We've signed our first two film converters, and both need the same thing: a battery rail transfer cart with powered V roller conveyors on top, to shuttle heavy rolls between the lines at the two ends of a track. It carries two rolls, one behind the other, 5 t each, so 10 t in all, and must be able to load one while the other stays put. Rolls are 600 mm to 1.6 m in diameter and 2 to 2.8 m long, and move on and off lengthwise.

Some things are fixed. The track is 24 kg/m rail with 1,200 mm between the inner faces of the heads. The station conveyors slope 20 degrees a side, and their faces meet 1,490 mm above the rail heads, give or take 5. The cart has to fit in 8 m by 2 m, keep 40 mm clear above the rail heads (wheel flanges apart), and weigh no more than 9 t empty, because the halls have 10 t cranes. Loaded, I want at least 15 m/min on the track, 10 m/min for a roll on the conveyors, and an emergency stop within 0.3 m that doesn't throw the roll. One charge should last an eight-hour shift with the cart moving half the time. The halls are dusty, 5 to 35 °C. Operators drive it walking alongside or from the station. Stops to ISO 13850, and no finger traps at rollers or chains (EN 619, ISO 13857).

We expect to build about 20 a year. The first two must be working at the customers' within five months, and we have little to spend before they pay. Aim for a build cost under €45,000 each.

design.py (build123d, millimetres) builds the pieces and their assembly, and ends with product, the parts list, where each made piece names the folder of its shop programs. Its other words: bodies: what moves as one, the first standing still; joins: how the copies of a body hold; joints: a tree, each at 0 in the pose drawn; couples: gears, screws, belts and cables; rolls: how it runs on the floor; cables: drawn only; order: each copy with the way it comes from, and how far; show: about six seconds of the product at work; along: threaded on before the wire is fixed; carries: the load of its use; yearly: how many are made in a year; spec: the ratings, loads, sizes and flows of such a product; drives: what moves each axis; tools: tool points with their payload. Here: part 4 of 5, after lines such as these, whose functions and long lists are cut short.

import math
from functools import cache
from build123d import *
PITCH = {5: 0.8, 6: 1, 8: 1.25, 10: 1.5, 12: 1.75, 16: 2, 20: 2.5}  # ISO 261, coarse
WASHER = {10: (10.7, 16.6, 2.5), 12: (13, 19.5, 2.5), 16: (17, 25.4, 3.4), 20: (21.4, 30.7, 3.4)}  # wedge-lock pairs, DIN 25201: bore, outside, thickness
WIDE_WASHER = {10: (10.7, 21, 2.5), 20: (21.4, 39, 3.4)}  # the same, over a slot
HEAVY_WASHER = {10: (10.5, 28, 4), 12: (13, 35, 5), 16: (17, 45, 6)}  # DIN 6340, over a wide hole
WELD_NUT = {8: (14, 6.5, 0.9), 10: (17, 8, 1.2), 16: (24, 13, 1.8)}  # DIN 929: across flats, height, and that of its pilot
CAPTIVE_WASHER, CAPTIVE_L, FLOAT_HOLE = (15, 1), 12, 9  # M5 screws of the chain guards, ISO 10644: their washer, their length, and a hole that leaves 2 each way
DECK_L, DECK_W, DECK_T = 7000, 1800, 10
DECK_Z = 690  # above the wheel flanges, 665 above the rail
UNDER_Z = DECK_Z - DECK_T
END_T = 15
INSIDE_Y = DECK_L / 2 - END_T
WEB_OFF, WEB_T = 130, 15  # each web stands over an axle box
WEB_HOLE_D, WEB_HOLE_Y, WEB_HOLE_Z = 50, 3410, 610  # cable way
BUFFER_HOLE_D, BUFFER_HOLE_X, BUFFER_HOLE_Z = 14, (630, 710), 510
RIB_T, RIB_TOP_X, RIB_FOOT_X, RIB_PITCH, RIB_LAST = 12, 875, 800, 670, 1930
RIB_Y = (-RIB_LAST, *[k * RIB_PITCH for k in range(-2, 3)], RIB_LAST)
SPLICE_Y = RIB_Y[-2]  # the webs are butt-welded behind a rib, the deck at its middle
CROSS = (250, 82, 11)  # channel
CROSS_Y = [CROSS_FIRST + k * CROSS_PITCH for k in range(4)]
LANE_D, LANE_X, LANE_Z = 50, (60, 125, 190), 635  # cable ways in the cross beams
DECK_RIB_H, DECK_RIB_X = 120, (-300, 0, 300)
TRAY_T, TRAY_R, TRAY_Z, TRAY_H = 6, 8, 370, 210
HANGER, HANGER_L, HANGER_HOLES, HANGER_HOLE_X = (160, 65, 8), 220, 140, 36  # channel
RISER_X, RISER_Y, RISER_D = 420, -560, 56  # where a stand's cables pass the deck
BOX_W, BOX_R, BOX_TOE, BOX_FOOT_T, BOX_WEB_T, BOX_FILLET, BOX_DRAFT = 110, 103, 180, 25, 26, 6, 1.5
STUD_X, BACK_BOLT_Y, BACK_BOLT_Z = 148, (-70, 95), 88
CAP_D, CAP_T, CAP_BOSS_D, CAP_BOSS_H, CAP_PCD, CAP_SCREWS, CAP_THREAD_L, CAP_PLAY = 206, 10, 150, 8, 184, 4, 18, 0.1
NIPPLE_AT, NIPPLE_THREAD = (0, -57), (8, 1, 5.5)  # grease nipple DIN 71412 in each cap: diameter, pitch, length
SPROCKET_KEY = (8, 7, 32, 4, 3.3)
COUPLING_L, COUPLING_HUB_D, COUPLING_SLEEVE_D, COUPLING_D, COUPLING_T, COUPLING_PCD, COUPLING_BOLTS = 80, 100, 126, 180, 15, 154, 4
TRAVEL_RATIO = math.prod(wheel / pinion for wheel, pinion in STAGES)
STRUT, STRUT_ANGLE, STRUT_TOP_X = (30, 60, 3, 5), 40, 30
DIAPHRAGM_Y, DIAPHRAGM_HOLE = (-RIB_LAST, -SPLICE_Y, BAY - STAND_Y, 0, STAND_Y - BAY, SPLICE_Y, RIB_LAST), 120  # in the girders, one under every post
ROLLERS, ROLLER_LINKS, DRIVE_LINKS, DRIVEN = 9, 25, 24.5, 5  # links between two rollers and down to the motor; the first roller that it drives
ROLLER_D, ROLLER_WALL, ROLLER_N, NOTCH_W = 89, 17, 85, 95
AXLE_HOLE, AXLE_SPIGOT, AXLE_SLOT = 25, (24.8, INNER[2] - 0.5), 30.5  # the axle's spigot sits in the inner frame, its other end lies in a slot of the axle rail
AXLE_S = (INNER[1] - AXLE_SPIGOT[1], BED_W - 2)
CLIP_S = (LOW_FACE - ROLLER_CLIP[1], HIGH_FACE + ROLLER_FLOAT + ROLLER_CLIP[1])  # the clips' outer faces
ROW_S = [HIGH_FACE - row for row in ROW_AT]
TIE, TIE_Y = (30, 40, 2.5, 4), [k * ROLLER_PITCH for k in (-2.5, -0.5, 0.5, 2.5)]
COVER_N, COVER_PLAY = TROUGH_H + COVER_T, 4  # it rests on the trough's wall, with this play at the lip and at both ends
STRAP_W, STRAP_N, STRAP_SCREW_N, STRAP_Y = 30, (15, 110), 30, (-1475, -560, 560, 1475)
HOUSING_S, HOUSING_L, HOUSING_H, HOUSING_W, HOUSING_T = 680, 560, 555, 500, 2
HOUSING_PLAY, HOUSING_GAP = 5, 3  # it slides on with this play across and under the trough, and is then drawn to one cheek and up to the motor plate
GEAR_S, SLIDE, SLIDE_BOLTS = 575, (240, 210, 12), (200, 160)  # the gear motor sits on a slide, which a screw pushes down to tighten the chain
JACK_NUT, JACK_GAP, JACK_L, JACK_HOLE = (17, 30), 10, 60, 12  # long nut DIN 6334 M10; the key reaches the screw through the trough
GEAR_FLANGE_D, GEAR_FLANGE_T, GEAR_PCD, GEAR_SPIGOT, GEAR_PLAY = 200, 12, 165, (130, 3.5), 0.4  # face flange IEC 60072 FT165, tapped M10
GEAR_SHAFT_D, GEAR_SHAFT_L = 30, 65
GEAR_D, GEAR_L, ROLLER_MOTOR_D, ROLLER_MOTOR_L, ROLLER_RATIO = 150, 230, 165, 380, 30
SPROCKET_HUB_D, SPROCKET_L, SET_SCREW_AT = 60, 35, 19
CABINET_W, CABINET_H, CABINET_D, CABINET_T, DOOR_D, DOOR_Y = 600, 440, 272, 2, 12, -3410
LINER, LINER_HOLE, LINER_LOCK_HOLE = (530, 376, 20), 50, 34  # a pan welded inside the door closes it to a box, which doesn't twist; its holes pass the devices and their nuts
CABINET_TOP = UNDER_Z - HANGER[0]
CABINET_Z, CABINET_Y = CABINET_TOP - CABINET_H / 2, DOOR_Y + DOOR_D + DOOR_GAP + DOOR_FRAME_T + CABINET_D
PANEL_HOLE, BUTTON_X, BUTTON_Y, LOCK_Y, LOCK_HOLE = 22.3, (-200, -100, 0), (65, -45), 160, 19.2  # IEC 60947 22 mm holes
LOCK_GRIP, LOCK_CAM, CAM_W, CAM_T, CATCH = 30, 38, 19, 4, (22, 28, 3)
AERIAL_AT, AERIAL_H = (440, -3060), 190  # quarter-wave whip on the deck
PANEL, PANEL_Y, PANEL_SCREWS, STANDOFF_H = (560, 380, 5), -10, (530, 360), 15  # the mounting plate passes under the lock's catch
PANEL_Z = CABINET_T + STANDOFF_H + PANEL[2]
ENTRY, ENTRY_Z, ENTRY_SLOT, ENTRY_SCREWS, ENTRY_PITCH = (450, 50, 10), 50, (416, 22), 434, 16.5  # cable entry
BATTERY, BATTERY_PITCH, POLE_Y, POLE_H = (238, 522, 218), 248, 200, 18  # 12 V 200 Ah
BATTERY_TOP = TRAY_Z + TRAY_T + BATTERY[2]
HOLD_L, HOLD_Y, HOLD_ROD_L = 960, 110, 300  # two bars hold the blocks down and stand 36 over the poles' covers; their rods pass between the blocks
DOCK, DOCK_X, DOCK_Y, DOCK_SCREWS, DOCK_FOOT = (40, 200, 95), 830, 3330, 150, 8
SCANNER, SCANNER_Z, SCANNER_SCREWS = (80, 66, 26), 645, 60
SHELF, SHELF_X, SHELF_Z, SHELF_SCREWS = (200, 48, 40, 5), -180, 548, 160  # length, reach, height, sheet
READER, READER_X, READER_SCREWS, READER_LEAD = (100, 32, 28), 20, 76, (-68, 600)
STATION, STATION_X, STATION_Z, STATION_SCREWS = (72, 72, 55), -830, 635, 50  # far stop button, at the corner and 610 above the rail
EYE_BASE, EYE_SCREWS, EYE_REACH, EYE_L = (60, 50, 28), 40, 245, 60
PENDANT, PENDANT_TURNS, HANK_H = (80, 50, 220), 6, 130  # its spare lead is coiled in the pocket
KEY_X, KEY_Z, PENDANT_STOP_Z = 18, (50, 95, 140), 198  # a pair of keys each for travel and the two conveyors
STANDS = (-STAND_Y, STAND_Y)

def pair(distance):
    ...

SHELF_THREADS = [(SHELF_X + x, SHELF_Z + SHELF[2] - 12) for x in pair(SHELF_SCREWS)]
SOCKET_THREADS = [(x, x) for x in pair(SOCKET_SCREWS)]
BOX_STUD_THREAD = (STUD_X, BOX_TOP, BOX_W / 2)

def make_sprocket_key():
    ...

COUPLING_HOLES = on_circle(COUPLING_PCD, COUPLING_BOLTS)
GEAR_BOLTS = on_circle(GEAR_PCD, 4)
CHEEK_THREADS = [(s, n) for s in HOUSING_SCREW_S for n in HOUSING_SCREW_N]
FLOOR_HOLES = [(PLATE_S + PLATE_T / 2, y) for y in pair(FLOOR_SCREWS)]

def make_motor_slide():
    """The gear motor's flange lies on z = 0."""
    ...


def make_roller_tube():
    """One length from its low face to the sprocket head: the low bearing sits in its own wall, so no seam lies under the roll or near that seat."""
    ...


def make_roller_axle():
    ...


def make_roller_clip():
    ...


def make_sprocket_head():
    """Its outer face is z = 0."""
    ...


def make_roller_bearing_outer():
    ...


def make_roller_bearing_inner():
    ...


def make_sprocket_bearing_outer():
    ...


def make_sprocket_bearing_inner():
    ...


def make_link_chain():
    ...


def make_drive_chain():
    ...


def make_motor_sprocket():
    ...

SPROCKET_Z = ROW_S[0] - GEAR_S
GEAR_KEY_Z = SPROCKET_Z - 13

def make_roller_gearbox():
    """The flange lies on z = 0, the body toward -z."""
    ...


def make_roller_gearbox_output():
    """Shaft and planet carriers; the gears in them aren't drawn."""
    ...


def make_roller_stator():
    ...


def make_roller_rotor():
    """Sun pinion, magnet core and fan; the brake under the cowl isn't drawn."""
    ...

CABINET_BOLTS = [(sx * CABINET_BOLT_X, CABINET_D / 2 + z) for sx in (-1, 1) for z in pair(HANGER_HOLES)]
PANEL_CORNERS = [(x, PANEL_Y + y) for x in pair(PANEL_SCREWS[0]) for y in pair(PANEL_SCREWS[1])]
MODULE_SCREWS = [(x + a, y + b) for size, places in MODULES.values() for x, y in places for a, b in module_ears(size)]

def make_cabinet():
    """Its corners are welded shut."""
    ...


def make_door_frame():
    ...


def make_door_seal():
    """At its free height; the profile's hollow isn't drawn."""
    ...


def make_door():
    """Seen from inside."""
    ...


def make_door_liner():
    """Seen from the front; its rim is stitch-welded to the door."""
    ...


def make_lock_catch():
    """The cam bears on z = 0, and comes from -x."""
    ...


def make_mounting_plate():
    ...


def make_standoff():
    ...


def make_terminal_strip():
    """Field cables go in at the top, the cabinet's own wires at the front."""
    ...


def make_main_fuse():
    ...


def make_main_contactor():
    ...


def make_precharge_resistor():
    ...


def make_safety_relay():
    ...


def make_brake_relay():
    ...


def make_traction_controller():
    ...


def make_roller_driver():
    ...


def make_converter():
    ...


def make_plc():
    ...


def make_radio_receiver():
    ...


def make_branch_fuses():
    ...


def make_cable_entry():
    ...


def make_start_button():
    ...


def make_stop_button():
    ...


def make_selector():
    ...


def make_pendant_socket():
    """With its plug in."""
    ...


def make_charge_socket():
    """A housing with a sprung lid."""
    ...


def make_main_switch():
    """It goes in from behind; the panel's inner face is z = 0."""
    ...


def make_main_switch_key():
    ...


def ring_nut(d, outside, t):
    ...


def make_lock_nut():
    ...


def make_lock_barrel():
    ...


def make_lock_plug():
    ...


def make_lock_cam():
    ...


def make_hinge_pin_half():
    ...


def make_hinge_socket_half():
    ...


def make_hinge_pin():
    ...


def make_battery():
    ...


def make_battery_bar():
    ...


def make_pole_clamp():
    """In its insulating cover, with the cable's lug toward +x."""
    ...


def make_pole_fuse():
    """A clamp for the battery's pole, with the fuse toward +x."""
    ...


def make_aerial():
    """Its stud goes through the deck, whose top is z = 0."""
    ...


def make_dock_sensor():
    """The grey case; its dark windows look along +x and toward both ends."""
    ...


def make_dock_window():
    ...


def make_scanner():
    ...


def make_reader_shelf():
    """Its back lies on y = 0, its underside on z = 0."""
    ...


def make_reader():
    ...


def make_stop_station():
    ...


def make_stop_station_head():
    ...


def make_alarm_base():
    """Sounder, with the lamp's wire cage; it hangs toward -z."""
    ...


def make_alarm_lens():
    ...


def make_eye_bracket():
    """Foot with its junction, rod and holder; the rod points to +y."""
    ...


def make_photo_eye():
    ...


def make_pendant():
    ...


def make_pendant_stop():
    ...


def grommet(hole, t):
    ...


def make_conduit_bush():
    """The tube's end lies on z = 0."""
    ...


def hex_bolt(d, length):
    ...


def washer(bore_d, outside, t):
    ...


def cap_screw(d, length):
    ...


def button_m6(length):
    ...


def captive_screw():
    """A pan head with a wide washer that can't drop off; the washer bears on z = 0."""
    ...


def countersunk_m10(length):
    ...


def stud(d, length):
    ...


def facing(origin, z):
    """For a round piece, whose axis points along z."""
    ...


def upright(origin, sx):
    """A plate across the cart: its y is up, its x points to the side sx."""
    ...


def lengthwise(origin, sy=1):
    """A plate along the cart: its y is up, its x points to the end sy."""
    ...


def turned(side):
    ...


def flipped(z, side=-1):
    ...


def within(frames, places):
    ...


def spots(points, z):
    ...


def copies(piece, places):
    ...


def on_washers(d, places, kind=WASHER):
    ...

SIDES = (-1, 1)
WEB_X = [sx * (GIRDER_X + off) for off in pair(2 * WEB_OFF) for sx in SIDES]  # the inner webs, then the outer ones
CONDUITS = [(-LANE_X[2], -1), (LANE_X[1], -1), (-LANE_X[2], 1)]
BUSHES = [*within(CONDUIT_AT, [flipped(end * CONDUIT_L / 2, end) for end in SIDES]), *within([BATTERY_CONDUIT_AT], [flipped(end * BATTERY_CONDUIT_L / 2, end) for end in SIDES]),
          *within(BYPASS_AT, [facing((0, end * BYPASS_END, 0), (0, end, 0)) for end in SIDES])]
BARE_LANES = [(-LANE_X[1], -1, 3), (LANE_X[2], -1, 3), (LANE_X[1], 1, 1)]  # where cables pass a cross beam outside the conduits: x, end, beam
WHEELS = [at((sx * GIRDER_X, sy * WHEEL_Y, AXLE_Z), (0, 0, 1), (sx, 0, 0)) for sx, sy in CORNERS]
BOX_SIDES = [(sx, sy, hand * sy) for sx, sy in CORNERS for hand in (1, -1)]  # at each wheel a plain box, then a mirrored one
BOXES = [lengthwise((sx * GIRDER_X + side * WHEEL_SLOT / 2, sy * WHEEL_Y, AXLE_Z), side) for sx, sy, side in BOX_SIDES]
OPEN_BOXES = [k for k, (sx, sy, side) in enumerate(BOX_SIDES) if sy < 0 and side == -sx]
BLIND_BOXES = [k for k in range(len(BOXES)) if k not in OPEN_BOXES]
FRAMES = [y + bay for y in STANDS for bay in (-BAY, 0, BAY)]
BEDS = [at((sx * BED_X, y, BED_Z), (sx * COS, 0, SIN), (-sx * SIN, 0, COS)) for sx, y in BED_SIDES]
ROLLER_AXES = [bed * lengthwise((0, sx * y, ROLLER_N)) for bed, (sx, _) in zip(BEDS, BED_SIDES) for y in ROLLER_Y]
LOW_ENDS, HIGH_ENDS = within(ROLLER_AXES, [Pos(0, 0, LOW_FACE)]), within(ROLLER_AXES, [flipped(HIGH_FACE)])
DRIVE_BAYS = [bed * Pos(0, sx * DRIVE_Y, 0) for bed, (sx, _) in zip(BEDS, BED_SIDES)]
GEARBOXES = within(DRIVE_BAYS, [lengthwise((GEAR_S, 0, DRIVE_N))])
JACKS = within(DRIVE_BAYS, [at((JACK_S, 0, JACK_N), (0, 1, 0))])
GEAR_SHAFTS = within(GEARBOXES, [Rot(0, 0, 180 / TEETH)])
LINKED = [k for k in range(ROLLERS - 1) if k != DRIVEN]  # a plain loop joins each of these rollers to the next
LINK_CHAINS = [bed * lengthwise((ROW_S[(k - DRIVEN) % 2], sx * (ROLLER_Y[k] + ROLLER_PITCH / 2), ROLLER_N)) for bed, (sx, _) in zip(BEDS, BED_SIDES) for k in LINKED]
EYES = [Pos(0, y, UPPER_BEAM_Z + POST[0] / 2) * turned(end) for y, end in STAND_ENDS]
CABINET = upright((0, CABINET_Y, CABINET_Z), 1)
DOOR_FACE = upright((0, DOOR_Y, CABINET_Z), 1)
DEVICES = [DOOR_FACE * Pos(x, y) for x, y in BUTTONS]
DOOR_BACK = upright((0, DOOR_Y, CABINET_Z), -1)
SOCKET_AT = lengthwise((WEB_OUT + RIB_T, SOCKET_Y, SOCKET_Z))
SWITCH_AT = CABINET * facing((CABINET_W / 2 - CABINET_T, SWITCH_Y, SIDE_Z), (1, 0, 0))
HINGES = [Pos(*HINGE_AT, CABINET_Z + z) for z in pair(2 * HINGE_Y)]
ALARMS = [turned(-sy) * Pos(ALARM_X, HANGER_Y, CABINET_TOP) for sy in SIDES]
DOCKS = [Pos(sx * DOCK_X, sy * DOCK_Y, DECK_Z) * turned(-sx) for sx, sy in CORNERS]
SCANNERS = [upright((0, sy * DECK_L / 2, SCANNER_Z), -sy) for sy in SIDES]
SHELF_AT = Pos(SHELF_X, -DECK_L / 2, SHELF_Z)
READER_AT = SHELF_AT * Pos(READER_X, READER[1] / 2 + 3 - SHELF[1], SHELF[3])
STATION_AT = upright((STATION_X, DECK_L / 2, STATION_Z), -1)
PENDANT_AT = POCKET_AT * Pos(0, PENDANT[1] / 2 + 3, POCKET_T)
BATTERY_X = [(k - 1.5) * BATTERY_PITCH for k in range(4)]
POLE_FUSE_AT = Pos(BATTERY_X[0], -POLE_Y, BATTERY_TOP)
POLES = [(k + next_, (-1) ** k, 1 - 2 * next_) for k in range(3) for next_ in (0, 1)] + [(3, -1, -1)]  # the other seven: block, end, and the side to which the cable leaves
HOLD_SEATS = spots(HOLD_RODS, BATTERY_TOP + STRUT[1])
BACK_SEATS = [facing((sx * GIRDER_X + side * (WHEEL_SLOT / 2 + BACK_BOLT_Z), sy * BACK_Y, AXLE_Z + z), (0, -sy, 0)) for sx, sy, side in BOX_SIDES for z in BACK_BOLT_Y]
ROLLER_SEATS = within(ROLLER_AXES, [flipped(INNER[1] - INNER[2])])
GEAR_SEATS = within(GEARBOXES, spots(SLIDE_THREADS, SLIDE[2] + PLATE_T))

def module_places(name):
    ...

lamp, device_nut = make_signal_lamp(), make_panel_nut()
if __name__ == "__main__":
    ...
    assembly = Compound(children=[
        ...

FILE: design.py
        *copies(captive_screw(), within(DRIVE_BAYS, [facing((s, HOUSING_L / 2, n), (0, 1, 0)) for s, n in CHEEK_THREADS] + [Pos(s, y) * flipped(-HOUSING_H) for s, y in FLOOR_HOLES])),  # Housing screw

        *copies(make_roller_tube(), LOW_ENDS),  # Roller tube
        *copies(make_sprocket_head(), HIGH_ENDS),  # Sprocket head
        *copies(make_roller_axle(), within(ROLLER_AXES, [Pos(0, 0, AXLE_S[0])])),  # Roller axle
        *copies(make_roller_bearing_outer(), LOW_ENDS),  # Roller bearing outer ring
        *copies(make_roller_bearing_inner(), LOW_ENDS),  # Roller bearing inner ring
        *copies(make_sprocket_bearing_outer(), HIGH_ENDS),  # Sprocket bearing outer ring
        *copies(make_sprocket_bearing_inner(), HIGH_ENDS),  # Sprocket bearing inner ring
        *copies(make_roller_clip(), within(ROLLER_AXES, [Pos(0, 0, CLIP_S[0]), flipped(CLIP_S[1])])),  # Roller clip
        *copies(washer(*HEAVY_WASHER[12]), ROLLER_SEATS),  # Roller washer
        *copies(hex_bolt(12, 25), on_washers(12, ROLLER_SEATS, HEAVY_WASHER)),  # Roller bolt
        *copies(make_link_chain(), LINK_CHAINS),  # Link chain
        *copies(make_drive_chain(), within(DRIVE_BAYS, [lengthwise((ROW_S[0], 0, ROLLER_N))])),  # Drive chain
        *copies(make_roller_gearbox(), GEARBOXES),  # Roller gearbox
        *copies(make_roller_gearbox_output(), GEAR_SHAFTS),  # Roller gearbox output
        *copies(make_roller_stator(), within(GEARBOXES, [Pos(0, 0, -GEAR_L)])),  # Roller stator
        *copies(make_roller_rotor(), within(GEARBOXES, [Pos(0, 0, -GEAR_L)])),  # Roller rotor
        *copies(make_motor_slide(), GEARBOXES),  # Motor slide
        *copies(countersunk_m10(25), within(GEARBOXES, spots(GEAR_BOLTS, SLIDE[2]))),  # Flange screw
        *copies(stud(10, JACK_L), within(JACKS, [Pos(0, 0, JACK_L)])),  # Jack screw
        *copies(washer(*WIDE_WASHER[10]), GEAR_SEATS),  # Gearbox washer
        *copies(hex_bolt(10, 25), on_washers(10, GEAR_SEATS)),  # Gearbox bolt
        *copies(make_sprocket_key(), within(GEAR_SHAFTS, [Pos(GEAR_SHAFT_D / 2 - SPROCKET_KEY[3], 0, GEAR_KEY_Z)])),  # Sprocket key
        *copies(make_motor_sprocket(), within(GEAR_SHAFTS, [Pos(0, 0, SPROCKET_Z)])),  # Motor sprocket
        *copies(stud(6, 10), within(GEAR_SHAFTS, [facing((GEAR_SHAFT_D / 2 - SPROCKET_KEY[3] + SPROCKET_KEY[1] + 10, 0, SPROCKET_Z - SET_SCREW_AT), (1, 0, 0))])),  # Set screw

        CABINET * make_cabinet(),  # Cabinet-1
        CABINET * Pos(0, 0, CABINET_D) * make_door_frame(),  # Door frame-1

        DOOR_FACE * Pos(0, CABINET_H / 2 - CABINET_T, -LOCK_GRIP) * make_lock_catch(),  # Lock catch-1
        *copies(make_standoff(), within([CABINET], spots(PANEL_CORNERS, CABINET_T))),  # Standoff
        *copies(hex_bolt(8, 12), [CABINET * facing((x, CABINET_H / 2 - CABINET_T, z), (0, -1, 0)) for x, z in CABINET_BOLTS]),  # Cabinet bolt
        CABINET * Pos(0, 0, PANEL_Z - PANEL[2]) * make_mounting_plate(),  # Mounting plate-1
        *copies(button_m6(12), within([CABINET], spots(PANEL_CORNERS, PANEL_Z))),  # Plate screw
        *copies(make_terminal_strip(), module_places("Terminal strip")),  # Terminal strip
        *copies(make_main_fuse(), module_places("Main fuse")),  # Main fuse
        *copies(make_main_contactor(), module_places("Main contactor")),  # Main contactor
        *copies(make_precharge_resistor(), module_places("Precharge resistor")),  # Precharge resistor
        *copies(make_traction_controller(), module_places("Traction controller")),  # Traction controller
        *copies(make_roller_driver(), module_places("Roller driver")),  # Roller driver
        *copies(make_converter(), module_places("Converter")),  # Converter
        *copies(make_plc(), module_places("PLC")),  # PLC
        *copies(make_safety_relay(), module_places("Safety relay")),  # Safety relay
        *copies(make_brake_relay(), module_places("Brake relay")),  # Brake relay
        *copies(make_radio_receiver(), module_places("Radio receiver")),  # Radio receiver
        *copies(make_branch_fuses(), module_places("Branch fuses")),  # Branch fuses
        *copies(cap_screw(5, 10), within([CABINET], spots(MODULE_SCREWS, PANEL_Z + 4))),  # Module screw
        Pos(0, CABINET_Y - ENTRY_Z, CABINET_TOP) * make_cable_entry(),  # Cable entry-1
        *copies(cap_screw(5, 12), [Pos(x, CABINET_Y - ENTRY_Z, 0) * flipped(CABINET_TOP - CABINET_T) for x in pair(ENTRY_SCREWS)]),  # Entry screw
        DOOR_BACK * make_door(),  # Door-1
        DOOR_FACE * Pos(0, 0, -CABINET_T - LINER[2]) * make_door_liner(),  # Door liner-1
        DOOR_BACK * Pos(0, 0, CABINET_T) * make_door_seal(),  # Door seal-1
        *copies(make_hinge_pin_half(), HINGES),  # Hinge pin half
        *copies(make_hinge_socket_half(), HINGES),  # Hinge socket half
        *copies(make_hinge_pin(), HINGES),  # Hinge pin
        DOOR_FACE * Pos(0, LOCK_Y) * make_lock_barrel(),  # Lock barrel-1
        DOOR_FACE * Pos(0, LOCK_Y) * make_lock_plug(),  # Lock plug-1
        DOOR_FACE * Pos(0, LOCK_Y) * make_lock_cam(),  # Lock cam-1
        DOOR_FACE * Pos(0, LOCK_Y) * flipped(-CABINET_T) * make_lock_nut(),  # Lock nut-1
        DEVICES[0] * make_start_button(),  # Start button-1
        DEVICES[1] * lamp,  # Red lamp-1
        DEVICES[2] * lamp,  # Amber lamp-1
        DEVICES[3] * make_pendant_socket(),  # Pendant socket-1
        DEVICES[4] * make_selector(),  # Selector switch-1
        DEVICES[5] * make_stop_button(),  # Stop button-1
        SOCKET_AT * make_charge_socket(),  # Charge socket-1
        *copies(cap_screw(6, 25), within([SOCKET_AT], spots(SOCKET_THREADS, 15))),  # Socket screw
        Pos(*AERIAL_AT, DECK_Z) * make_aerial(),  # Aerial-1
        SWITCH_AT * make_main_switch(),  # Main switch-1
        SWITCH_AT * make_main_switch_key(),  # Main switch key-1
        *copies(device_nut, within(DEVICES, [flipped(-CABINET_T)]) + [SWITCH_AT * Pos(0, 0, CABINET_T)]),  # Panel nut

        *copies(make_battery(), [Pos(x, 0, TRAY_Z + TRAY_T) * turned((-1) ** k) for k, x in enumerate(BATTERY_X)]),  # Battery
        POLE_FUSE_AT * make_pole_fuse(),  # Pole fuse-1
        *copies(make_pole_clamp(), [Pos(BATTERY_X[k], sy * POLE_Y, BATTERY_TOP) * turned(sx) for k, sy, sx in POLES]),  # Pole clamp
        *copies(make_battery_bar(), [lengthwise((0, y, BATTERY_TOP + STRUT[1] / 2)) for y in pair(2 * HOLD_Y)]),  # Battery bar
        *copies(stud(8, HOLD_ROD_L), within(HOLD_SEATS, [Pos(0, 0, 9)])),  # Battery rod
        *copies(washer(8.4, 16, 1.6), HOLD_SEATS),  # Battery washer
        *copies(ring_nut(8, 13, 6.8), within(HOLD_SEATS, [Pos(0, 0, 1.6)])),  # Battery nut
        *copies(grommet(RISER_D, DECK_T), [Pos(RISER_X, y + RISER_Y, UNDER_Z + DECK_T / 2) for y in STANDS]),  # Deck grommet
        *copies(grommet(WEB_HOLE_D, WEB_T), [facing((x, sy * WEB_HOLE_Y, WEB_HOLE_Z), (1, 0, 0)) for x in WEB_X for sy in SIDES]),  # Web grommet
        *copies(grommet(LANE_D, CROSS[2]), [facing((x, sy * (CROSS_Y[k] + CROSS[2] / 2), LANE_Z), (0, 1, 0)) for x, sy, k in BARE_LANES]),  # Beam grommet
        *copies(grommet(LANE_D, RIB_T), [facing((DECK_RIB_X[2], y + RISER_Y, LANE_Z), (1, 0, 0)) for y in STANDS]),  # Rib grommet
        upright((READER_LEAD[0], -INSIDE_Y - END_T / 2, READER_LEAD[1]), 1) * grommet(BUFFER_HOLE_D, END_T),  # Reader grommet-1
        *copies(make_conduit_bush(), BUSHES),  # Conduit bush
        *copies(make_dock_sensor(), DOCKS),  # Docking sensor
        *copies(make_dock_window(), DOCKS),  # Docking sensor window
        *copies(cap_screw(6, 40), within(DOCKS, [Pos(0, y, 31) for y in pair(DOCK_SCREWS)])),  # Docking sensor screw
        *copies(make_scanner(), SCANNERS),  # Obstacle sensor
        STATION_AT * make_stop_station(),  # Stop station-1
        STATION_AT * Pos(0, 0, STATION[2]) * make_stop_station_head(),  # Stop station head-1
        *copies(cap_screw(6, 25), within(SCANNERS, [Pos(x, 0, 15) for x in pair(SCANNER_SCREWS)]) + [STATION_AT * Pos(x, x, 15) for x in pair(STATION_SCREWS)]),  # Sensor screw
        SHELF_AT * make_reader_shelf(),  # Reader shelf-1
        *copies(button_m6(12), [facing((x, -DECK_L / 2 - SHELF[3], z), (0, -1, 0)) for x, z in SHELF_THREADS]),  # Shelf screw
        READER_AT * make_reader(),  # Station reader-1
        *copies(cap_screw(5, 16), [READER_AT * Pos(x, 0, 11) for x in pair(READER_SCREWS)]),  # Reader screw
        *copies(make_alarm_base(), ALARMS),  # Alarm
        *copies(make_alarm_lens(), ALARMS),  # Alarm lens
        *copies(hex_bolt(8, 16), within(ALARMS, [Pos(0, y, 0) * flipped(-6) for y in pair(HANGER_HOLES)])),  # Alarm bolt
        *copies(make_eye_bracket(), EYES),  # Eye bracket
        *copies(make_photo_eye(), within(EYES, [Pos(0, EYE_REACH, EYE_BASE[2] / 2)])),  # Photo-eye
        *copies(cap_screw(5, 20), within(EYES, [Pos(x, 0, 14) for x in pair(EYE_SCREWS)])),  # Bracket screw
        PENDANT_AT * make_pendant(),  # Pendant-1
        PENDANT_AT * facing((0, PENDANT[1] / 2, PENDANT_STOP_Z), (0, 1, 0)) * make_pendant_stop(),  # Pendant stop-1
    ])


# ================================================================ what each piece is
S235, ORANGE, WHITE, BLACK, PALE = "mild steel S235", "#ee5a16 paint", "white paint", "black paint", "#dcdccf paint"


def made(names, finish, material=S235, *threads):
    return {name: {"folder": name.lower().replace(" ", "_"), "material": material, "finish": finish, **({"threads": list(threads)} if threads else {})} for name in names.split(", ")}


def bought(name, material, finish, grams, *threads):
    return {"bought": name, "material": material, "finish": finish, "grams": grams, **({"threads": list(threads)} if threads else {})}


def thread(d, start, way, length, pitch=None, male=False):
    return {"male": male, "d": d, "pitch": pitch or PITCH[d], "from": list(start), "to": [a + length * w for a, w in zip(start, way)]}


def weld_nut_thread(d):
    _, high, pilot = WELD_NUT[d]
    return thread(d, (0, 0, -pilot), UP, high + pilot)


UP, DOWN, FRONT, BACK = (0, 0, 1), (0, 0, -1), (0, -1, 0), (0, 1, 0)
STEM = thread(22, (0, 0, 0), DOWN, 16, 1.5, male=True)
TRAVEL_UNIT = f"parallel-shaft gear motor: reducer {TRAVEL_RATIO:.1f}:1 with hollow shaft 75, DC motor 48 V 2.2 kW 1450 rpm, spring brake 16 N m"
ROLLER_UNIT = "planetary gearbox 30:1 with brushless DC motor 48 V 0.55 kW 1450 rpm, Hall sensors and spring brake 5 N m, face flange FT165, shaft 30"
COUPLING, AXLE_BEARING = "gear coupling 2500 N m, bores 70 with keyways", "spherical roller bearing 22218, 90 x 160 x 40"
LOW_UNIT, HIGH_UNIT = "sealed spherical roller bearing 22206-2RS, 30 x 62 x 25", "ball bearing 6206-2RS, 30 x 62 x 16"
PENDANT_UNIT = "pendant station 24 V, 6 hold-to-run keys and an emergency stop, twist release, 2 NC"
LOCK, HINGE, DOCK_UNIT = "quarter-turn cabinet lock 19 x 30, cam 38", "weld-on hinge 10 x 50 with a headed, knurled pin", "optical docking sensor 24 V 4 W"
STATION_UNIT, ALARM_UNIT = "emergency stop station, 40 mm head, twist release, 2 NC", "caged warning lamp with sounder 24 V 8 W"
CAPTIVE_SCREW = f"pan head socket screw M5 x {CAPTIVE_L} with a captive washer {CAPTIVE_WASHER[0]} x {CAPTIVE_WASHER[1]}, ISO 10644"
SWITCH_UNIT = "battery main switch 200 A 60 V DC, 22 mm bush, with a key that comes out when it is off"

PIECES = {
    **made("Front deck, Rear deck, Hatch, Girder web, Girder end, Belly flange, Diaphragm, End diaphragm, Seat plate, Back plate, Front plate, Rear plate, Skirt, Side rib, Stiffener, Gusset, Hatch beam, Cross beam, "
           "Deck rib, Conduit, Battery conduit, Bypass conduit, Battery tray, Battery chock, Socket pad, Reducer hanger, Hanger, Guard bar, Pocket, Pocket floor, Stand lug", ORANGE),
    **made("Corner post, Middle post, Stub, Pad, Left brace, Right brace, Side rail, Inner frame, Left trough, Right trough, Tie, Cleat, Motor plate, Housing cheek, "
           "Motor slide, End member, Mirrored end member, Nip strip, Chain cover, Cover end, Cover strap, Drive housing, Housing floor", WHITE),
    **made("Cabinet, Door frame, Door, Door liner, Lock catch", PALE),
    **made("Roller tube", "zinc steel", "structural steel S355"),
    **made("Axle rail, Beam, End beam, Strut", WHITE, "structural steel S355"),
    **made("Sprocket head, Roller axle", "zinc steel", "steel C45"),
    **made("Mounting plate, Reader shelf, Top shim, Back shim, Reducer shim, Stand shim, Pad shim", "zinc steel"),
    **made("Drive axle, Idle axle, Cross shaft", "steel", "steel C45"),
    **made("Axle box", BLACK, "ductile iron", thread(20, BOX_STUD_THREAD, FRONT, BOX_FOOT_T)),
    **made("Mirrored axle box", BLACK, "ductile iron", thread(20, (-STUD_X, *BOX_STUD_THREAD[1:]), FRONT, BOX_FOOT_T)),
    **made("Blind cap, Open cap, Guard shell, Battery bar", BLACK),
    **made("Notice plate", "yellow paint", "aluminium 5052-H32"),
    "Wheel": {"folder": "wheel", "material": "alloy steel 42CrMo4", "finish": "#3a3634 paint", "inside": "#5e1410 paint"},
    "Lifting ring": bought("weld-on lifting ring 4 t", "steel", "dark grey paint", 900),
    "Axle bearing outer ring": bought(AXLE_BEARING, "bearing steel 100Cr6", "ground steel", 1300),
    "Axle bearing inner ring": bought(AXLE_BEARING, "bearing steel 100Cr6", "ground steel", 2100),
    "Box seal": bought("rotary shaft seal 100 x 125 x 12", "rubber NBR", "black rubber", 75),
    "Cap seal": bought("rotary shaft seal 75 x 95 x 10", "rubber NBR", "black rubber", 43),
    "Grease nipple": bought("grease nipple M8x1, DIN 71412 C, 90 degrees", "zinc steel", "zinc steel", 9, thread(NIPPLE_THREAD[0], (0, 0, 0), DOWN, NIPPLE_THREAD[2], NIPPLE_THREAD[1], male=True)),
    "Circlip": bought("shaft circlip DIN 471 90 x 3", "spring steel", "blackened steel", 45),
    "Wheel key": bought("parallel key DIN6885 A 28 x 16 x 100", "steel C45", "steel", 330),
    "Coupling key": bought("parallel key DIN6885 A 20 x 12 x 63", "steel C45", "steel", 110),
    "Reducer key": bought("parallel key DIN6885 A 20 x 12 x 125", "steel C45", "steel", 227),
    "Sprocket key": bought("parallel key DIN6885 A 8 x 7 x 32", "steel C45", "steel", 13),
    "Coupling outer half": bought(COUPLING, "steel C45", "blackened steel", 6000),
    "Coupling inner half": bought(COUPLING, "steel C45", "blackened steel", 6000, *[thread(10, (x, y, 0), UP, COUPLING_T) for x, y in COUPLING_HOLES]),
    "Reducer case": bought(TRAVEL_UNIT, "cast iron", "#1d4f9c paint", 52000),
    "Reducer output": bought(TRAVEL_UNIT, "steel", "steel", 17000),
    "Reducer slow shaft": bought(TRAVEL_UNIT, "steel", "steel", 4800),
    "Reducer fast shaft": bought(TRAVEL_UNIT, "steel", "steel", 2100),
    "Travel stator": bought(TRAVEL_UNIT, "steel", "#1d4f9c paint", 38000),
    "Travel rotor": bought(TRAVEL_UNIT, "steel", "copper", 16000),
    "Brake body": bought(TRAVEL_UNIT, "steel", "zinc steel", 2350),
    "Brake disc": bought(TRAVEL_UNIT, "steel", "black", 255),
    "Motor fan": bought(TRAVEL_UNIT, "PP", "black plastic", 140),
    "Motor cowl": bought(TRAVEL_UNIT, "steel", "#1d4f9c paint", 1500),
    "Roller bearing outer ring": bought(LOW_UNIT, "bearing steel 100Cr6", "bright steel", 175),
    "Roller bearing inner ring": bought(LOW_UNIT, "bearing steel 100Cr6", "bright steel", 165),
    "Sprocket bearing outer ring": bought(HIGH_UNIT, "bearing steel 100Cr6", "bright steel", 105),
    "Sprocket bearing inner ring": bought(HIGH_UNIT, "bearing steel 100Cr6", "bright steel", 95),
    "Roller clip": bought("shaft circlip DIN 471 30 x 1.5", "spring steel", "blackened steel", 3.3),
    "Link chain": bought("roller chain ISO 606 10B-1, loop of 70 links", "steel", "grey steel", 1050),
    "Drive chain": bought("roller chain ISO 606 10B-1, loop of 94 links", "steel", "grey steel", 1400),
    "Motor sprocket": bought("sprocket 10B-1, 20 teeth, bore 30, keyway 8", "steel C45", "steel", 950, thread(6, (SPROCKET_HUB_D / 2, 0, -SET_SCREW_AT), (-1, 0, 0), 11.7)),
    "Roller gearbox": bought(ROLLER_UNIT, "cast iron", "#2b2d31 paint", 9000, *[thread(10, (x, y, 0), DOWN, GEAR_FLANGE_T) for x, y in GEAR_BOLTS]),
    "Roller gearbox output": bought(ROLLER_UNIT, "steel", "steel", 6000),
    "Roller stator": bought(ROLLER_UNIT, "aluminium", "#2b2d31 paint", 9000),
    "Roller rotor": bought(ROLLER_UNIT, "steel", "steel", 3500),
    "Bed nut": bought("weld nut DIN 929 M10", "mild steel S235", WHITE, 9, weld_nut_thread(10)),
    "Post nut": bought("weld nut DIN 929 M16", "mild steel S235", WHITE, 28, weld_nut_thread(16)),
    "Tray nut": bought("weld nut DIN 929 M8", "mild steel S235", ORANGE, 5, weld_nut_thread(8)),
    "Jack nut": bought("long weld nut DIN 6334 M10 x 30", "mild steel S235", WHITE, 42, thread(10, (0, 0, 0), UP, JACK_NUT[1])),
    "Hatch grip": bought("weld-in recessed grip 130 x 80", "mild steel S235", ORANGE, 480),
    "Door seal": bought("self-adhesive hollow sponge door seal 10 x 15, 100 N a metre at 20 %, joined to a ring", "rubber EPDM", "black rubber", 130),
    "Standoff": bought("weld standoff M6 x 15", "mild steel S235", PALE, 10, thread(6, (0, 0, STANDOFF_H), DOWN, STANDOFF_H - 3)),
    "Hinge pin half": bought(HINGE, "mild steel S235", PALE, 13),
    "Hinge socket half": bought(HINGE, "mild steel S235", PALE, 12),
    "Hinge pin": bought(HINGE, "steel", "zinc steel", 11),
    "Lock barrel": bought(LOCK, "zinc", "black paint", 35, thread(19, (0, 0, 0), DOWN, LOCK_GRIP - 1, 1, male=True)),
    "Lock plug": bought(LOCK, "zinc", "black paint", 35),
    "Lock cam": bought(LOCK, "steel", "zinc steel", 24),
    "Lock nut": bought("nut M19 x 1 for a cam lock", "steel", "zinc steel", 3, thread(19, (0, 0, 0), UP, 3, 1)),
    "Start button": bought("industrial push button 22 mm, momentary, flush, 1 NO, lit 24 V, green", "PA6", "green plastic", 45, STEM),
    "Red lamp": bought("signal lamp 22 mm, LED, 24 V, red, screw terminals", "PC", "red plastic", 18, STEM),
    "Amber lamp": bought("signal lamp 22 mm, LED, 24 V, amber, screw terminals", "PC", "#f09a10 plastic", 18, STEM),
    "Pendant socket": bought("circular connector 22 mm, 12 pins, 5 A, with its plug", "zinc", "nickel", 65, STEM),
    "Selector switch": bought("panel selector switch 22 mm, off - pendant - radio, 4 NO", "PA6", "black plastic", 50, STEM),
    "Stop button": bought("emergency stop button 22 mm, 40 mm head, twist release, 2 NC", "PA6", "red plastic", 56, STEM),
    "Charge socket": bought("surface charging socket 48 V 63 A, 2 poles, with a sprung lid and 2 NC contacts that the plug opens", "PA6", "black plastic", 280),
    "Aerial": bought("whip aerial 433 MHz with an M12 stud and a coaxial lead", "TPU", "black plastic", 45, thread(12, (0, 0, 0), DOWN, DECK_T + 4, male=True)),
    "Main switch": bought(SWITCH_UNIT, "PA6-GF30", "black plastic", 190, thread(22, (0, 0, 0), UP, 16, 1.5, male=True)),
    "Main switch key": bought(SWITCH_UNIT, "PA6-GF30", "red plastic", 15),
    "Panel nut": bought("panel nut M22 x 1.5", "PA6", "grey plastic", 2, thread(22, (0, 0, 0), UP, 5, 1.5)),
    "Terminal strip": bought("three-tier terminal strip, 29 ways of 16.5 for up to 12 cores each, 125 A on the power ways", "PA6", "grey plastic", 1200),
    "Main fuse": bought("fuse holder 80 V DC with a 125 A main fuse, a 40 A charging fuse and a 6 A control fuse", "PA6", "white plastic", 320),
    "Branch fuses": bought("fuse block 80 V DC with four 25 A fuses and a negative bar", "PA6", "white plastic", 200),
    "Pole fuse": bought("pole clamp with a 150 A 80 V DC fuse and its cover", "PA6", "red plastic", 160),
    "Pole clamp": bought("pole clamp for 35 mm2 with its insulating cover", "PA6", "black plastic", 70),
    "Main contactor": bought("DC contactor 200 A 48 V with a mirror contact, coil 24 V 10 W", "PA6", "black plastic", 650),
    "Precharge resistor": bought("aluminium-housed resistor 22 ohm 100 W", "aluminium", "aluminium", 120),
    "Safety relay": bought("two-channel safety relay 24 V 3 W with monitored manual reset and feedback loop, 3 NO and 1 NC 6 A", "PA6", "yellow plastic", 320),
    "Brake relay": bought("force-guided relay 24 V 3 W, 5 NO and 1 NC, 2 A at 48 V DC", "PA6", "grey plastic", 240),
    "Traction controller": bought("reversing DC motor controller 48 V, 60 A continuous, 150 A peak, with brake output", "aluminium", "aluminium", 1300),
    "Roller driver": bought("brushless motor driver 48 V, 15 A continuous, 30 A peak, with brake output", "aluminium", "black anodised", 380),
    "Converter": bought("DC-DC converter 48 V to 24 V 100 W", "aluminium", "aluminium", 450),
    "PLC": bought("PLC 24 V 6 W, 32 inputs, 24 outputs, with volt-free relay contacts of 2 A", "ABS", "dark grey plastic", 450),
    "Radio receiver": bought("radio control receiver 433 MHz 24 V 2 W, 6 channels, 2 stop contacts, aerial socket", "ABS", "yellow plastic", 300),
    "Cable entry": bought("cable entry plate with 25 gripping grommets", "PA6", "black plastic", 190, *[thread(5, (x, 0, 0), UP, ENTRY[2]) for x in pair(ENTRY_SCREWS)]),
    "Battery": bought("sealed lead-acid traction battery 12 V 200 Ah with handles", "ABS", "dark grey plastic", 60000),
    **{f"{name} grommet": bought(f"rubber grommet for a {hole} mm hole in {t} mm plate", "rubber", "black rubber", grams) for name, hole, t, grams in (
        ("Deck", RISER_D, DECK_T, 13), ("Web", WEB_HOLE_D, WEB_T, 14), ("Beam", LANE_D, CROSS[2], 12), ("Rib", LANE_D, RIB_T, 13), ("Reader", BUFFER_HOLE_D, END_T, 4))},
    "Conduit bush": bought("push-in end bush for 48 mm conduit", "rubber", "black rubber", 5),
    **{f"{name} washer": bought(f"wedge-lock washer pair DIN 25201 M{d}, {size[0]} x {size[1]} x {size[2]}", "steel", "zinc steel", grams) for name, d, size, grams in (
        ("Cap", 10, WASHER[10], 2.2), ("Coupling", 10, WASHER[10], 2.2), ("Gearbox", 10, WIDE_WASHER[10], 4.7), ("Reducer", 16, WASHER[16], 6.9), ("Box", 20, WIDE_WASHER[20], 21))},
    **{f"{name} washer": bought("heavy washer DIN 6340 M{}, {} x {} x {}".format(d, *HEAVY_WASHER[d]), "steel", "zinc steel", grams) for name, d, grams in (("Bed", 10, 16), ("Roller", 12, 32), ("Stand", 16, 64))},
    **{f"{name} screw": bought(CAPTIVE_SCREW, "steel", "zinc steel", 4, thread(5, (0, 0, 0), DOWN, CAPTIVE_L - CAPTIVE_WASHER[1], male=True)) for name in ("Cover", "Housing")},
    "Docking sensor": bought(DOCK_UNIT, "aluminium", "light grey paint", 900),
    "Docking sensor window": bought(DOCK_UNIT, "PC", "black plastic", 50),
    "Obstacle sensor": bought("obstacle sensor 0.3 to 3 m, 24 V 2 W", "ABS", "#23283a plastic", 180),
    "Stop station": bought(STATION_UNIT, "PC", "yellow plastic", 140),
    "Stop station head": bought(STATION_UNIT, "PA6", "red plastic", 20),
    "Station reader": bought("RFID station reader 24 V 2 W", "PBT-GF30", "#d5d9c4 plastic", 130),
    "Alarm": bought(ALARM_UNIT, "aluminium", "light grey paint", 600),
    "Alarm lens": bought(ALARM_UNIT, "PC", "red plastic", 150),
    "Eye bracket": bought("sensor rod bracket M18 with junction foot", "aluminium", "black anodised", 380, thread(18, (0, EYE_REACH, 2), UP, 24, 1)),
    "Photo-eye": bought("photoelectric sensor M18, diffuse, 24 V 1 W", "brass", "black plastic", 60, thread(18, (0, 0, -12), UP, 40, 1, male=True)),
    "Pendant": bought(PENDANT_UNIT, "ABS", "#e8e2cf plastic", 520),
    "Pendant stop": bought(PENDANT_UNIT, "PA6", "red plastic", 12),
    **{name: {"bought": size} for name, size in {
        "Hatch screw": "ISO10642 M10x20", "Cap bolt": "ISO4017 M10x25", "Box stud": "ROD M20x75", "Box nut": "ISO4032 M20", "Box bolt": "ISO4017 M20x50",
        "Coupling bolt": "ISO4017 M10x30", "Guard nut": "CLINCH M6", "Guard screw": "ISO4017 M6x20", "Reducer bolt": "ISO4017 M16x50", "Stand bolt": "ISO4017 M16x55", "End bolt": "ISO4017 M8x16", "Bed bolt": "ISO4017 M10x40",
        "Roller bolt": "ISO4017 M12x25", "Gearbox bolt": "ISO4017 M10x25", "Set screw": "ISO4026 M6x10",
        "Flange screw": "ISO10642 M10x25", "Jack screw": "ISO4026 M10x60", "Battery rod": "ROD M8x300", "Battery washer": "ISO7089 M8", "Battery nut": "ISO4032 M8", "Socket screw": "ISO4762 M6x25",
        "Cabinet bolt": "ISO4017 M8x12", "Plate screw": "ISO7380 M6x12", "Module screw": "ISO4762 M5x10", "Entry screw": "ISO4762 M5x12", "Docking sensor screw": "ISO4762 M6x40",
        "Sensor screw": "ISO4762 M6x25", "Shelf screw": "ISO7380 M6x12", "Reader screw": "ISO4762 M5x16", "Alarm bolt": "ISO4017 M8x16", "Bracket screw": "ISO4762 M5x20"}.items()},
}


# ================================================================ joins and order of assembly
def nth(piece, k=0):
    return f"{piece}-{k + 1}"


def batch(piece, count, k=0):
    """The k-th run of so many copies."""
    return [nth(piece, k * count + i) for i in range(count)]


def way_of(frame, way):
    return [round(v, 6) for v in (frame * Pos(*way)).position - frame.position]


def point_of(frame, point=(0, 0, 0)):
    return [round(v, 3) for v in (frame * Pos(*point)).position]


def put(names, way=None, travel=100, frame=Location()):
    names = [names] if isinstance(names, str) else names
    return {"put": names, "from": way_of(frame, way), "travel": travel} if way else {"put": names}


def via(names, *path, frame=Location()):
    return {"put": [names] if isinstance(names, str) else names, "path": [way_of(frame, move) for move in path]}


def group(name, steps):
    return {"group": name, "steps": steps}


JOINS = []


def join(kind, first, *others):
    JOINS.extend([first, other, kind] for other in others)


DECKS, END_PLATES = ["Front deck-1", "Rear deck-1"], ["Front plate-1", "Rear plate-1"]


def chassis_steps():
    """Built on the upturned deck; all seams are MAG welds."""
    def webs(first):
        return [put(batch("Girder web", 2, first), DOWN, 700), put(batch("Girder end", 4, first), DOWN, 700)]

    steps = [put(DECKS[0]), put(DECKS[1], BACK), *webs(0), put(batch("Hatch beam", 2), DOWN, 700), put("Battery tray-1", DOWN, 700), put(batch("Battery chock", 2), UP, 320)]
    for k in range(3):
        steps += [via(batch("Deck rib", 3, k + 3 * end), (0, sy * 90, 0), (0, 0, -700)) for end, sy in enumerate(SIDES)] + [put([nth("Cross beam", k), nth("Cross beam", k + 3)], DOWN, 700)]
    steps += [put(batch("Diaphragm", 2 * len(DIAPHRAGM_Y)) + batch("End diaphragm", 4), DOWN, 700), *webs(1), put(batch("Belly flange", 2), DOWN, 200), put(batch("Seat plate", 4), DOWN, 400), put(batch("Back plate", 8), DOWN, 400)]
    for end, deck in enumerate(DECKS):
        join("weld", deck, *batch("Girder web", 4), *batch("Girder end", 8)[end::2], nth("Hatch beam", end), *batch("Cross beam", 3, end), *batch("Deck rib", 9, end),
             *batch("End diaphragm", 2, end), *batch("Skirt", 2, end), *batch("Stand lug", 4, end), END_PLATES[end])
    for side, sx in enumerate(SIDES):
        inner, outer, belly, ribs = nth("Girder web", side), nth("Girder web", side + 2), nth("Belly flange", side), batch("Side rib", len(RIB_Y), side)
        join("weld", inner, *batch("Hatch beam", 2), "Cross beam-1", "Cross beam-4")
        for y, plate in zip(DIAPHRAGM_Y, batch("Diaphragm", len(DIAPHRAGM_Y), side)):
            join("weld", plate, DECKS[y > 0], inner if abs(y) <= SPLICE_Y else nth("Girder end", 2 * side + (y > 0)))
        join("weld", outer, *ribs[1:-1])
        join("weld", belly, inner, outer, *ribs)
        for end in range(2):
            k, inner_end, outer_end = 2 * end + side, nth("Girder end", 2 * side + end), nth("Girder end", 2 * side + end + 4)
            both = [belly, nth("Seat plate", k), END_PLATES[end]]
            join("weld", inner_end, inner, *both, nth("End diaphragm", k), *batch("Cross beam", 3, end)[1:])
            join("weld", outer_end, outer, *both, ribs[-end], nth("Lifting ring", k), *batch("Stiffener", 2, 2 * side + end), *batch("Gusset", 3, 2 * side + end))
            join("weld", nth("Skirt", k), END_PLATES[end])
        join("weld", nth("Skirt", side), nth("Skirt", side + 2))
        steps += [put(ribs + batch("Stiffener", 4, side) + batch("Gusset", 6, side) + batch("Lifting ring", 4)[side::2], (sx, 0, 0), 200), *[put(skirt, (sx, 0, 0)) for skirt in batch("Skirt", 4)[side::2]]]
    for k, (sx, sy, side) in enumerate(BOX_SIDES):
        join("weld", nth("Back plate", k), nth("Seat plate", k // 2), nth("Belly flange", sx > 0), nth("Girder end", 2 * (sx > 0) + (sy > 0) + 4 * (side == sx)))
    join("weld", DECKS[0], DECKS[1], "Reducer hanger-1", *batch("Hanger", 3))
    join("weld", "Guard bar-1", "Deck rib-7")
    join("weld", "Guard bar-2", "Deck rib-9")
    join("weld", DECKS[1], "Hanger-4")
    join("weld", "Battery tray-1", *batch("Hatch beam", 2), *batch("Battery chock", 2), *batch("Tray nut", 4), *batch("Bypass conduit", 2))
    join("weld", "Pocket-1", "Girder end-5", "Pocket floor-1")
    join("weld", "Socket pad-1", "Girder end-7")
    for k, (_, sy) in enumerate(CONDUITS):
        join("weld", nth("Conduit", k), *batch("Cross beam", 3, sy > 0))
    join("weld", "Battery conduit-1", "Hatch beam-1", *batch("Cross beam", 3))
    return steps + [put(["Reducer hanger-1", *batch("Hanger", 4), *batch("Guard bar", 2)], DOWN, 700), put([*batch("Conduit", 2), "Battery conduit-1"], FRONT, DECK_L / 2), put("Conduit-3", BACK, DECK_L / 2),
                    put(batch("Tray nut", 4) + batch("Bypass conduit", 2), DOWN, 700), put("Socket pad-1", (1, 0, 0), 150), put(END_PLATES[0], FRONT), put(END_PLATES[1], BACK),
                    group("pocket", [put("Pocket-1"), put("Pocket floor-1", DOWN, 30)]), put("@pocket", (-1, 0, 0), 150), put(batch("Stand lug", 8), UP)]


def wheel_set_steps(k):
    """The top shims are made up until all four wheels bear, the back shims until each runs square within 0.5 in 1000, which is 0.14 between its two boxes.
    Each box goes on over a fitting sleeve, which leads its seal's lip onto the land."""
    frame, driven = WHEELS[k], k < 2
    shaft = nth("Drive axle", k) if driven else nth("Idle axle", k - 2)
    steps = [put(shaft), put(nth("Wheel key", k), (1, 0, 0), 40, frame), put(nth("Wheel", k), UP, 260, frame)]
    join("press", shaft, nth("Wheel", k))
    for b, box in ((2 * k, nth("Axle box", k)), (2 * k + 1, nth("Mirrored axle box", k))):
        place, seal, outer, inner, clip = BOXES[b], *[nth(piece, b) for piece in ("Box seal", "Axle bearing outer ring", "Axle bearing inner ring", "Circlip")]
        lid = nth("Open cap", OPEN_BOXES.index(b)) if b in OPEN_BOXES else nth("Blind cap", BLIND_BOXES.index(b))
        join("press", box, seal)
        join("press", shaft, inner)
        join("snap", clip, shaft)
        steps += [group(f"box {b + 1}", [put(box), put(seal, DOWN, 30, place), put(nth("Box stud", b), UP)]), put(f"@box {b + 1}", UP, 300, place), put([outer, inner], UP, 260, place), put(clip, UP, 220, place)]
        if b in OPEN_BOXES:
            lip = nth("Cap seal", OPEN_BOXES.index(b))
            join("press", lid, lip)
            steps.append(group(f"cap {b + 1}", [put(lid), put(lip, UP, 30, place)]))
            lid = f"@cap {b + 1}"
        steps += [put(lid, UP, 220, place), *[put(batch(piece, CAP_SCREWS, b), UP, 40, place) for piece in ("Cap washer", "Cap bolt")], put(nth("Grease nipple", b), UP, 20, place),
                  *[put(nth(piece, b), UP, 120, place) for piece in ("Top shim", "Back shim")]]
    if driven:
        join("press", shaft, nth("Coupling outer half", k))
        steps += [put(nth("Coupling key", k), UP, 40), put(nth("Coupling outer half", k), DOWN, 100, frame)]
    steps = [group(f"wheel set {k + 1}", steps), put(f"@wheel set {k + 1}", DOWN, 500)]
    for b in (2 * k, 2 * k + 1):
        _, sy, side = BOX_SIDES[b]
        steps += [via(name, (0, 0, 28), (side * 110, 0, 0), (0, 0, -400)) for name in (nth("Box washer", len(BACK_SEATS) + b), nth("Box nut", b))]
        steps += [via(batch(piece, 2, b), (0, -sy * 50, 0), (side * 80, 0, 0), (0, 0, -400)) for piece in ("Box washer", "Box bolt")]
    return steps


TRAVEL_FIXED = ["Reducer case-1", "Travel stator-1", "Brake body-1", "Motor cowl-1"]
TRAVEL_ROTOR = ["Travel rotor-1", "Brake disc-1", "Motor fan-1"]


def travel_drive_steps():
    join("press", "Cross shaft-1", *batch("Coupling inner half", 2))
    steps = [group("travel drive", [put(TRAVEL_FIXED + TRAVEL_ROTOR + ["Reducer output-1", "Reducer slow shaft-1", "Reducer fast shaft-1"]),
                                    group("cross shaft", [put("Cross shaft-1"), put("Reducer key-1", UP, 40)]), put("@cross shaft", (-1, 0, 0), 320), put(batch("Coupling key", 2, 1), UP, 40),
                                    put("Coupling inner half-1", (-1, 0, 0)), put("Coupling inner half-2", (1, 0, 0)), put(batch("Reducer shim", 2), UP, 20)]),
             put("@travel drive", DOWN, 500), *[put(batch(piece, 4), DOWN, 400) for piece in ("Reducer washer", "Reducer bolt")]]
    for k, sx in enumerate(SIDES):
        steps += [via(name, (sx * 35, 0, 0), (0, math.copysign(25, -sx * y), 0), (0, 0, -300)) for piece in ("Coupling washer", "Coupling bolt") for name, (_, y) in zip(batch(piece, COUPLING_BOLTS, k), COUPLING_HOLES)]
        for g, path in ((2 * k, [(0, 0, -200)]), (2 * k + 1, [(0, 0, 49), (sx * 24, 0, 0), (0, 0, 71), (0, -500, 0), (0, 0, -420)])):
            shell, nuts = nth("Guard shell", g), batch("Guard nut", 2, g)
            join("press", shell, *nuts)
            steps += [group(f"guard {g + 1}", [put(shell), put(nuts, FRONT, 20)]), via(f"@guard {g + 1}", *path), put(batch("Guard screw", 2, g), BACK, 30)]
    return steps

def stand_steps(s):
    """Three cross frames are welded flat, then braced together."""
    steps, posts = [], [batch("Corner post", 2, 2 * s), batch("Middle post", 2, s), batch("Corner post", 2, 2 * s + 1)]
    uppers = [nth("End beam", 2 * s), nth("Beam", len(FRAMES) + s), nth("End beam", 2 * s + 1)]
    for k in range(3):
        f = 3 * s + k
        lower, struts, stubs, pads = nth("Beam", f), batch("Strut", 2, f), batch("Stub", 2, f), batch("Pad", 4, f)
        join("weld", lower, *posts[k], *struts)
        join("weld", uppers[k], *posts[k], *struts, *stubs)
        for pad, under in zip(pads, posts[k] + stubs):
            join("weld", pad, under)
        frame = [put(lower), put(struts, UP), put(uppers[k], UP), put(posts[k], (0, -1, 0), 200), put(stubs, UP), put(pads, UP)]
        if k != 1:
            nuts = batch("Post nut", 2, 2 * s + k // 2)
            for nut, post_name in zip(nuts, posts[k]):
                join("weld", nut, post_name)
            frame.append(via(nuts, (0, (1 - k) * 5, 0), (0, 0, -60)))
        steps += [group(f"cross frame {f + 1}", frame), put(f"@cross frame {f + 1}", (0, 1, 0), 200)]
        for side, sx in enumerate(SIDES if k else ()):
            for bar in batch("Right brace" if side else "Left brace", 2, s)[::-sx] if k == 1 else [nth("Side rail", 2 * s + side)]:
                join("weld", bar, posts[k - 1][side], posts[k][side])
                steps.append(put(bar, (sx, 0, 0), 150))
    for piece in ("Left brace", "Right brace"):
        join("weld", *batch(piece, 2, s))
    ends = [put(batch(piece, 2, 2 * s + k), (0, end, 0), 70) for k, end in enumerate(SIDES) for piece in ("Stand washer", "Stand bolt")]
    shims = [via(batch("Stand shim", 2, 2 * s + k), (0, 0, 70), (0, end * 150, 0)) for k, end in enumerate(SIDES)]
    return [group(f"stand {s + 1}", steps), put(f"@stand {s + 1}", UP, 200), *shims, *ends, put(batch("Pad shim", 12, s), UP),
            put(batch("Eye bracket", 2, s), UP), put(batch("Bracket screw", 4, s), UP, 40), put(batch("Photo-eye", 2, s), DOWN, 60)]


def roller_steps(r):
    frame, tube, axle_name = ROLLER_AXES[r], nth("Roller tube", r), nth("Roller axle", r)
    head, clips = nth("Sprocket head", r), batch("Roller clip", 2, r)
    low, high = [[nth(f"{name} bearing {ring} ring", r) for ring in ("outer", "inner")] for name in ("Roller", "Sprocket")]
    join("weld", tube, head)
    join("press", tube, low[0])
    join("press", head, high[0])
    join("snap", axle_name, *clips)  # the inner rings slide on the axle, between the clips
    return group(f"roller {r + 1}", [put(tube), put(head, UP, 40, frame), put(low, DOWN, 40, frame), put(high, UP, 40, frame),
                                     put(axle_name, UP, 700, frame), put(clips[0], DOWN, 20, frame), put(clips[1], UP, 30, frame)])


def bed_steps(b):
    frame, inner, trough = BEDS[b], nth("Inner frame", b), nth("Right trough" if b % 2 else "Left trough", b // 2)
    ties, cleats, straps, cover, plate = batch("Tie", len(TIE_Y), b), batch("Cleat", 4, b), batch("Cover strap", len(STRAP_Y), b), nth("Chain cover", b), nth("Motor plate", b)
    rollers, shaft, nuts = range(b * ROLLERS, (b + 1) * ROLLERS), GEAR_SHAFTS[b], batch("Bed nut", 12, b)
    rail, cheek = nth("Axle rail", b), nth("Housing cheek", b)
    join("weld", inner, *ties, *cleats[:2])
    join("weld", trough, rail, *ties, *cleats[2:], plate, cheek)
    for k, nut in enumerate(nuts):
        join("weld", nut, trough if k < 6 else inner)
    join("weld", cover, *straps, *batch("Cover end", 2, b))
    join("weld", nth("Drive housing", b), nth("Housing floor", b))
    join("weld", plate, cheek, nth("Jack nut", b))
    screws, end_bolts = batch("Housing screw", 6, b), batch("End bolt", 8, b)
    steps = [put(trough), put(nuts[:6], UP, 170, frame), put(rail, (1, 0, 0), 100, frame), put(ties + cleats[2:], (-1, 0, 0), 100, frame), put(plate, DOWN, 100, frame), put(cheek, BACK, 50, frame),
             put(nth("Jack nut", b), (-1, 0, 0), 100, frame), put(inner, (-1, 0, 0), 100, frame), put(cleats[:2], UP, 150, frame), via(nuts[6:], (0, 0, 5), (-60, 0, 0), frame=frame)]
    steps += [roller_steps(r) for r in rollers] + [via(f"@roller {r + 1}", (AXLE_SPIGOT[1] + 1, 0, 0), (0, 0, 170), frame=frame) for r in rollers]
    steps += [put(batch(piece, ROLLERS, b), (-1, 0, 0), 60, frame) for piece in ("Roller washer", "Roller bolt")]
    for k, member in enumerate((nth("End member", b), nth("Mirrored end member", b))):
        join("weld", member, nth("Nip strip", 2 * b + k))
        steps.append(group(f"end {2 * b + k + 1}", [put(member), put(nth("Nip strip", 2 * b + k), UP, 30, frame)]))
    steps += [group(f"gear motor {b + 1}", [put([nth(piece, b) for piece in ("Roller gearbox", "Roller gearbox output", "Roller stator", "Roller rotor")]),
                                            put(nth("Motor slide", b), (1, 0, 0), 80, frame), put(batch("Flange screw", 4, b), (1, 0, 0), 40, frame)]),
              put(f"@gear motor {b + 1}", (-1, 0, 0), 100, frame), put(nth("Jack screw", b), UP, 300, frame),
              *[put(batch(piece, 4, b), (1, 0, 0), 40, frame) for piece in ("Gearbox washer", "Gearbox bolt")], put(nth("Sprocket key", b), (1, 0, 0), 30, shaft), put(nth("Motor sprocket", b), UP, 60, shaft),
              put(nth("Set screw", b), (1, 0, 0), 20, shaft), {"put": batch("Link chain", len(LINKED), b) + [nth("Drive chain", b)], "in_place": "opened"},
              group(f"housing {b + 1}", [put(nth("Drive housing", b)), put(nth("Housing floor", b), DOWN, 30, frame)]),
              via(f"@housing {b + 1}", (0, HOUSING_PLAY / 2, -HOUSING_GAP), (550, 0, 0), frame=frame), put(screws[:4], BACK, 20, frame), put(screws[4:], DOWN, 20, frame),
              put(f"@end {2 * b + 1}", (0, -1, 0), 100, frame), put(f"@end {2 * b + 2}", (0, 1, 0), 100, frame), put(end_bolts[:4], (0, -1, 0), 25, frame), put(end_bolts[4:], (0, 1, 0), 25, frame),
              group(f"cover {b + 1}", [put(cover), put(straps + batch("Cover end", 2, b), DOWN, 100, frame)]),
              via(f"@cover {b + 1}", (COVER_PLAY / 2, 0, 0), (0, 0, 160), frame=frame), put(batch("Cover screw", len(STRAP_Y), b), (1, 0, 0), 25, frame)]
    if b % 2 == 0:
        join("glue", cover, nth("Notice plate", b // 2))
        steps.append(put(nth("Notice plate", b // 2), (1, 0, 0), 20, frame))
    return [group(f"bed {b + 1}", steps), put(f"@bed {b + 1}", UP, 900), *[put(batch(piece, 12, b), DOWN, 45, frame) for piece in ("Bed washer", "Bed bolt")]]


DOOR_DEVICES = ["Start button-1", "Red lamp-1", "Amber lamp-1", "Pendant socket-1", "Selector switch-1", "Stop button-1"]
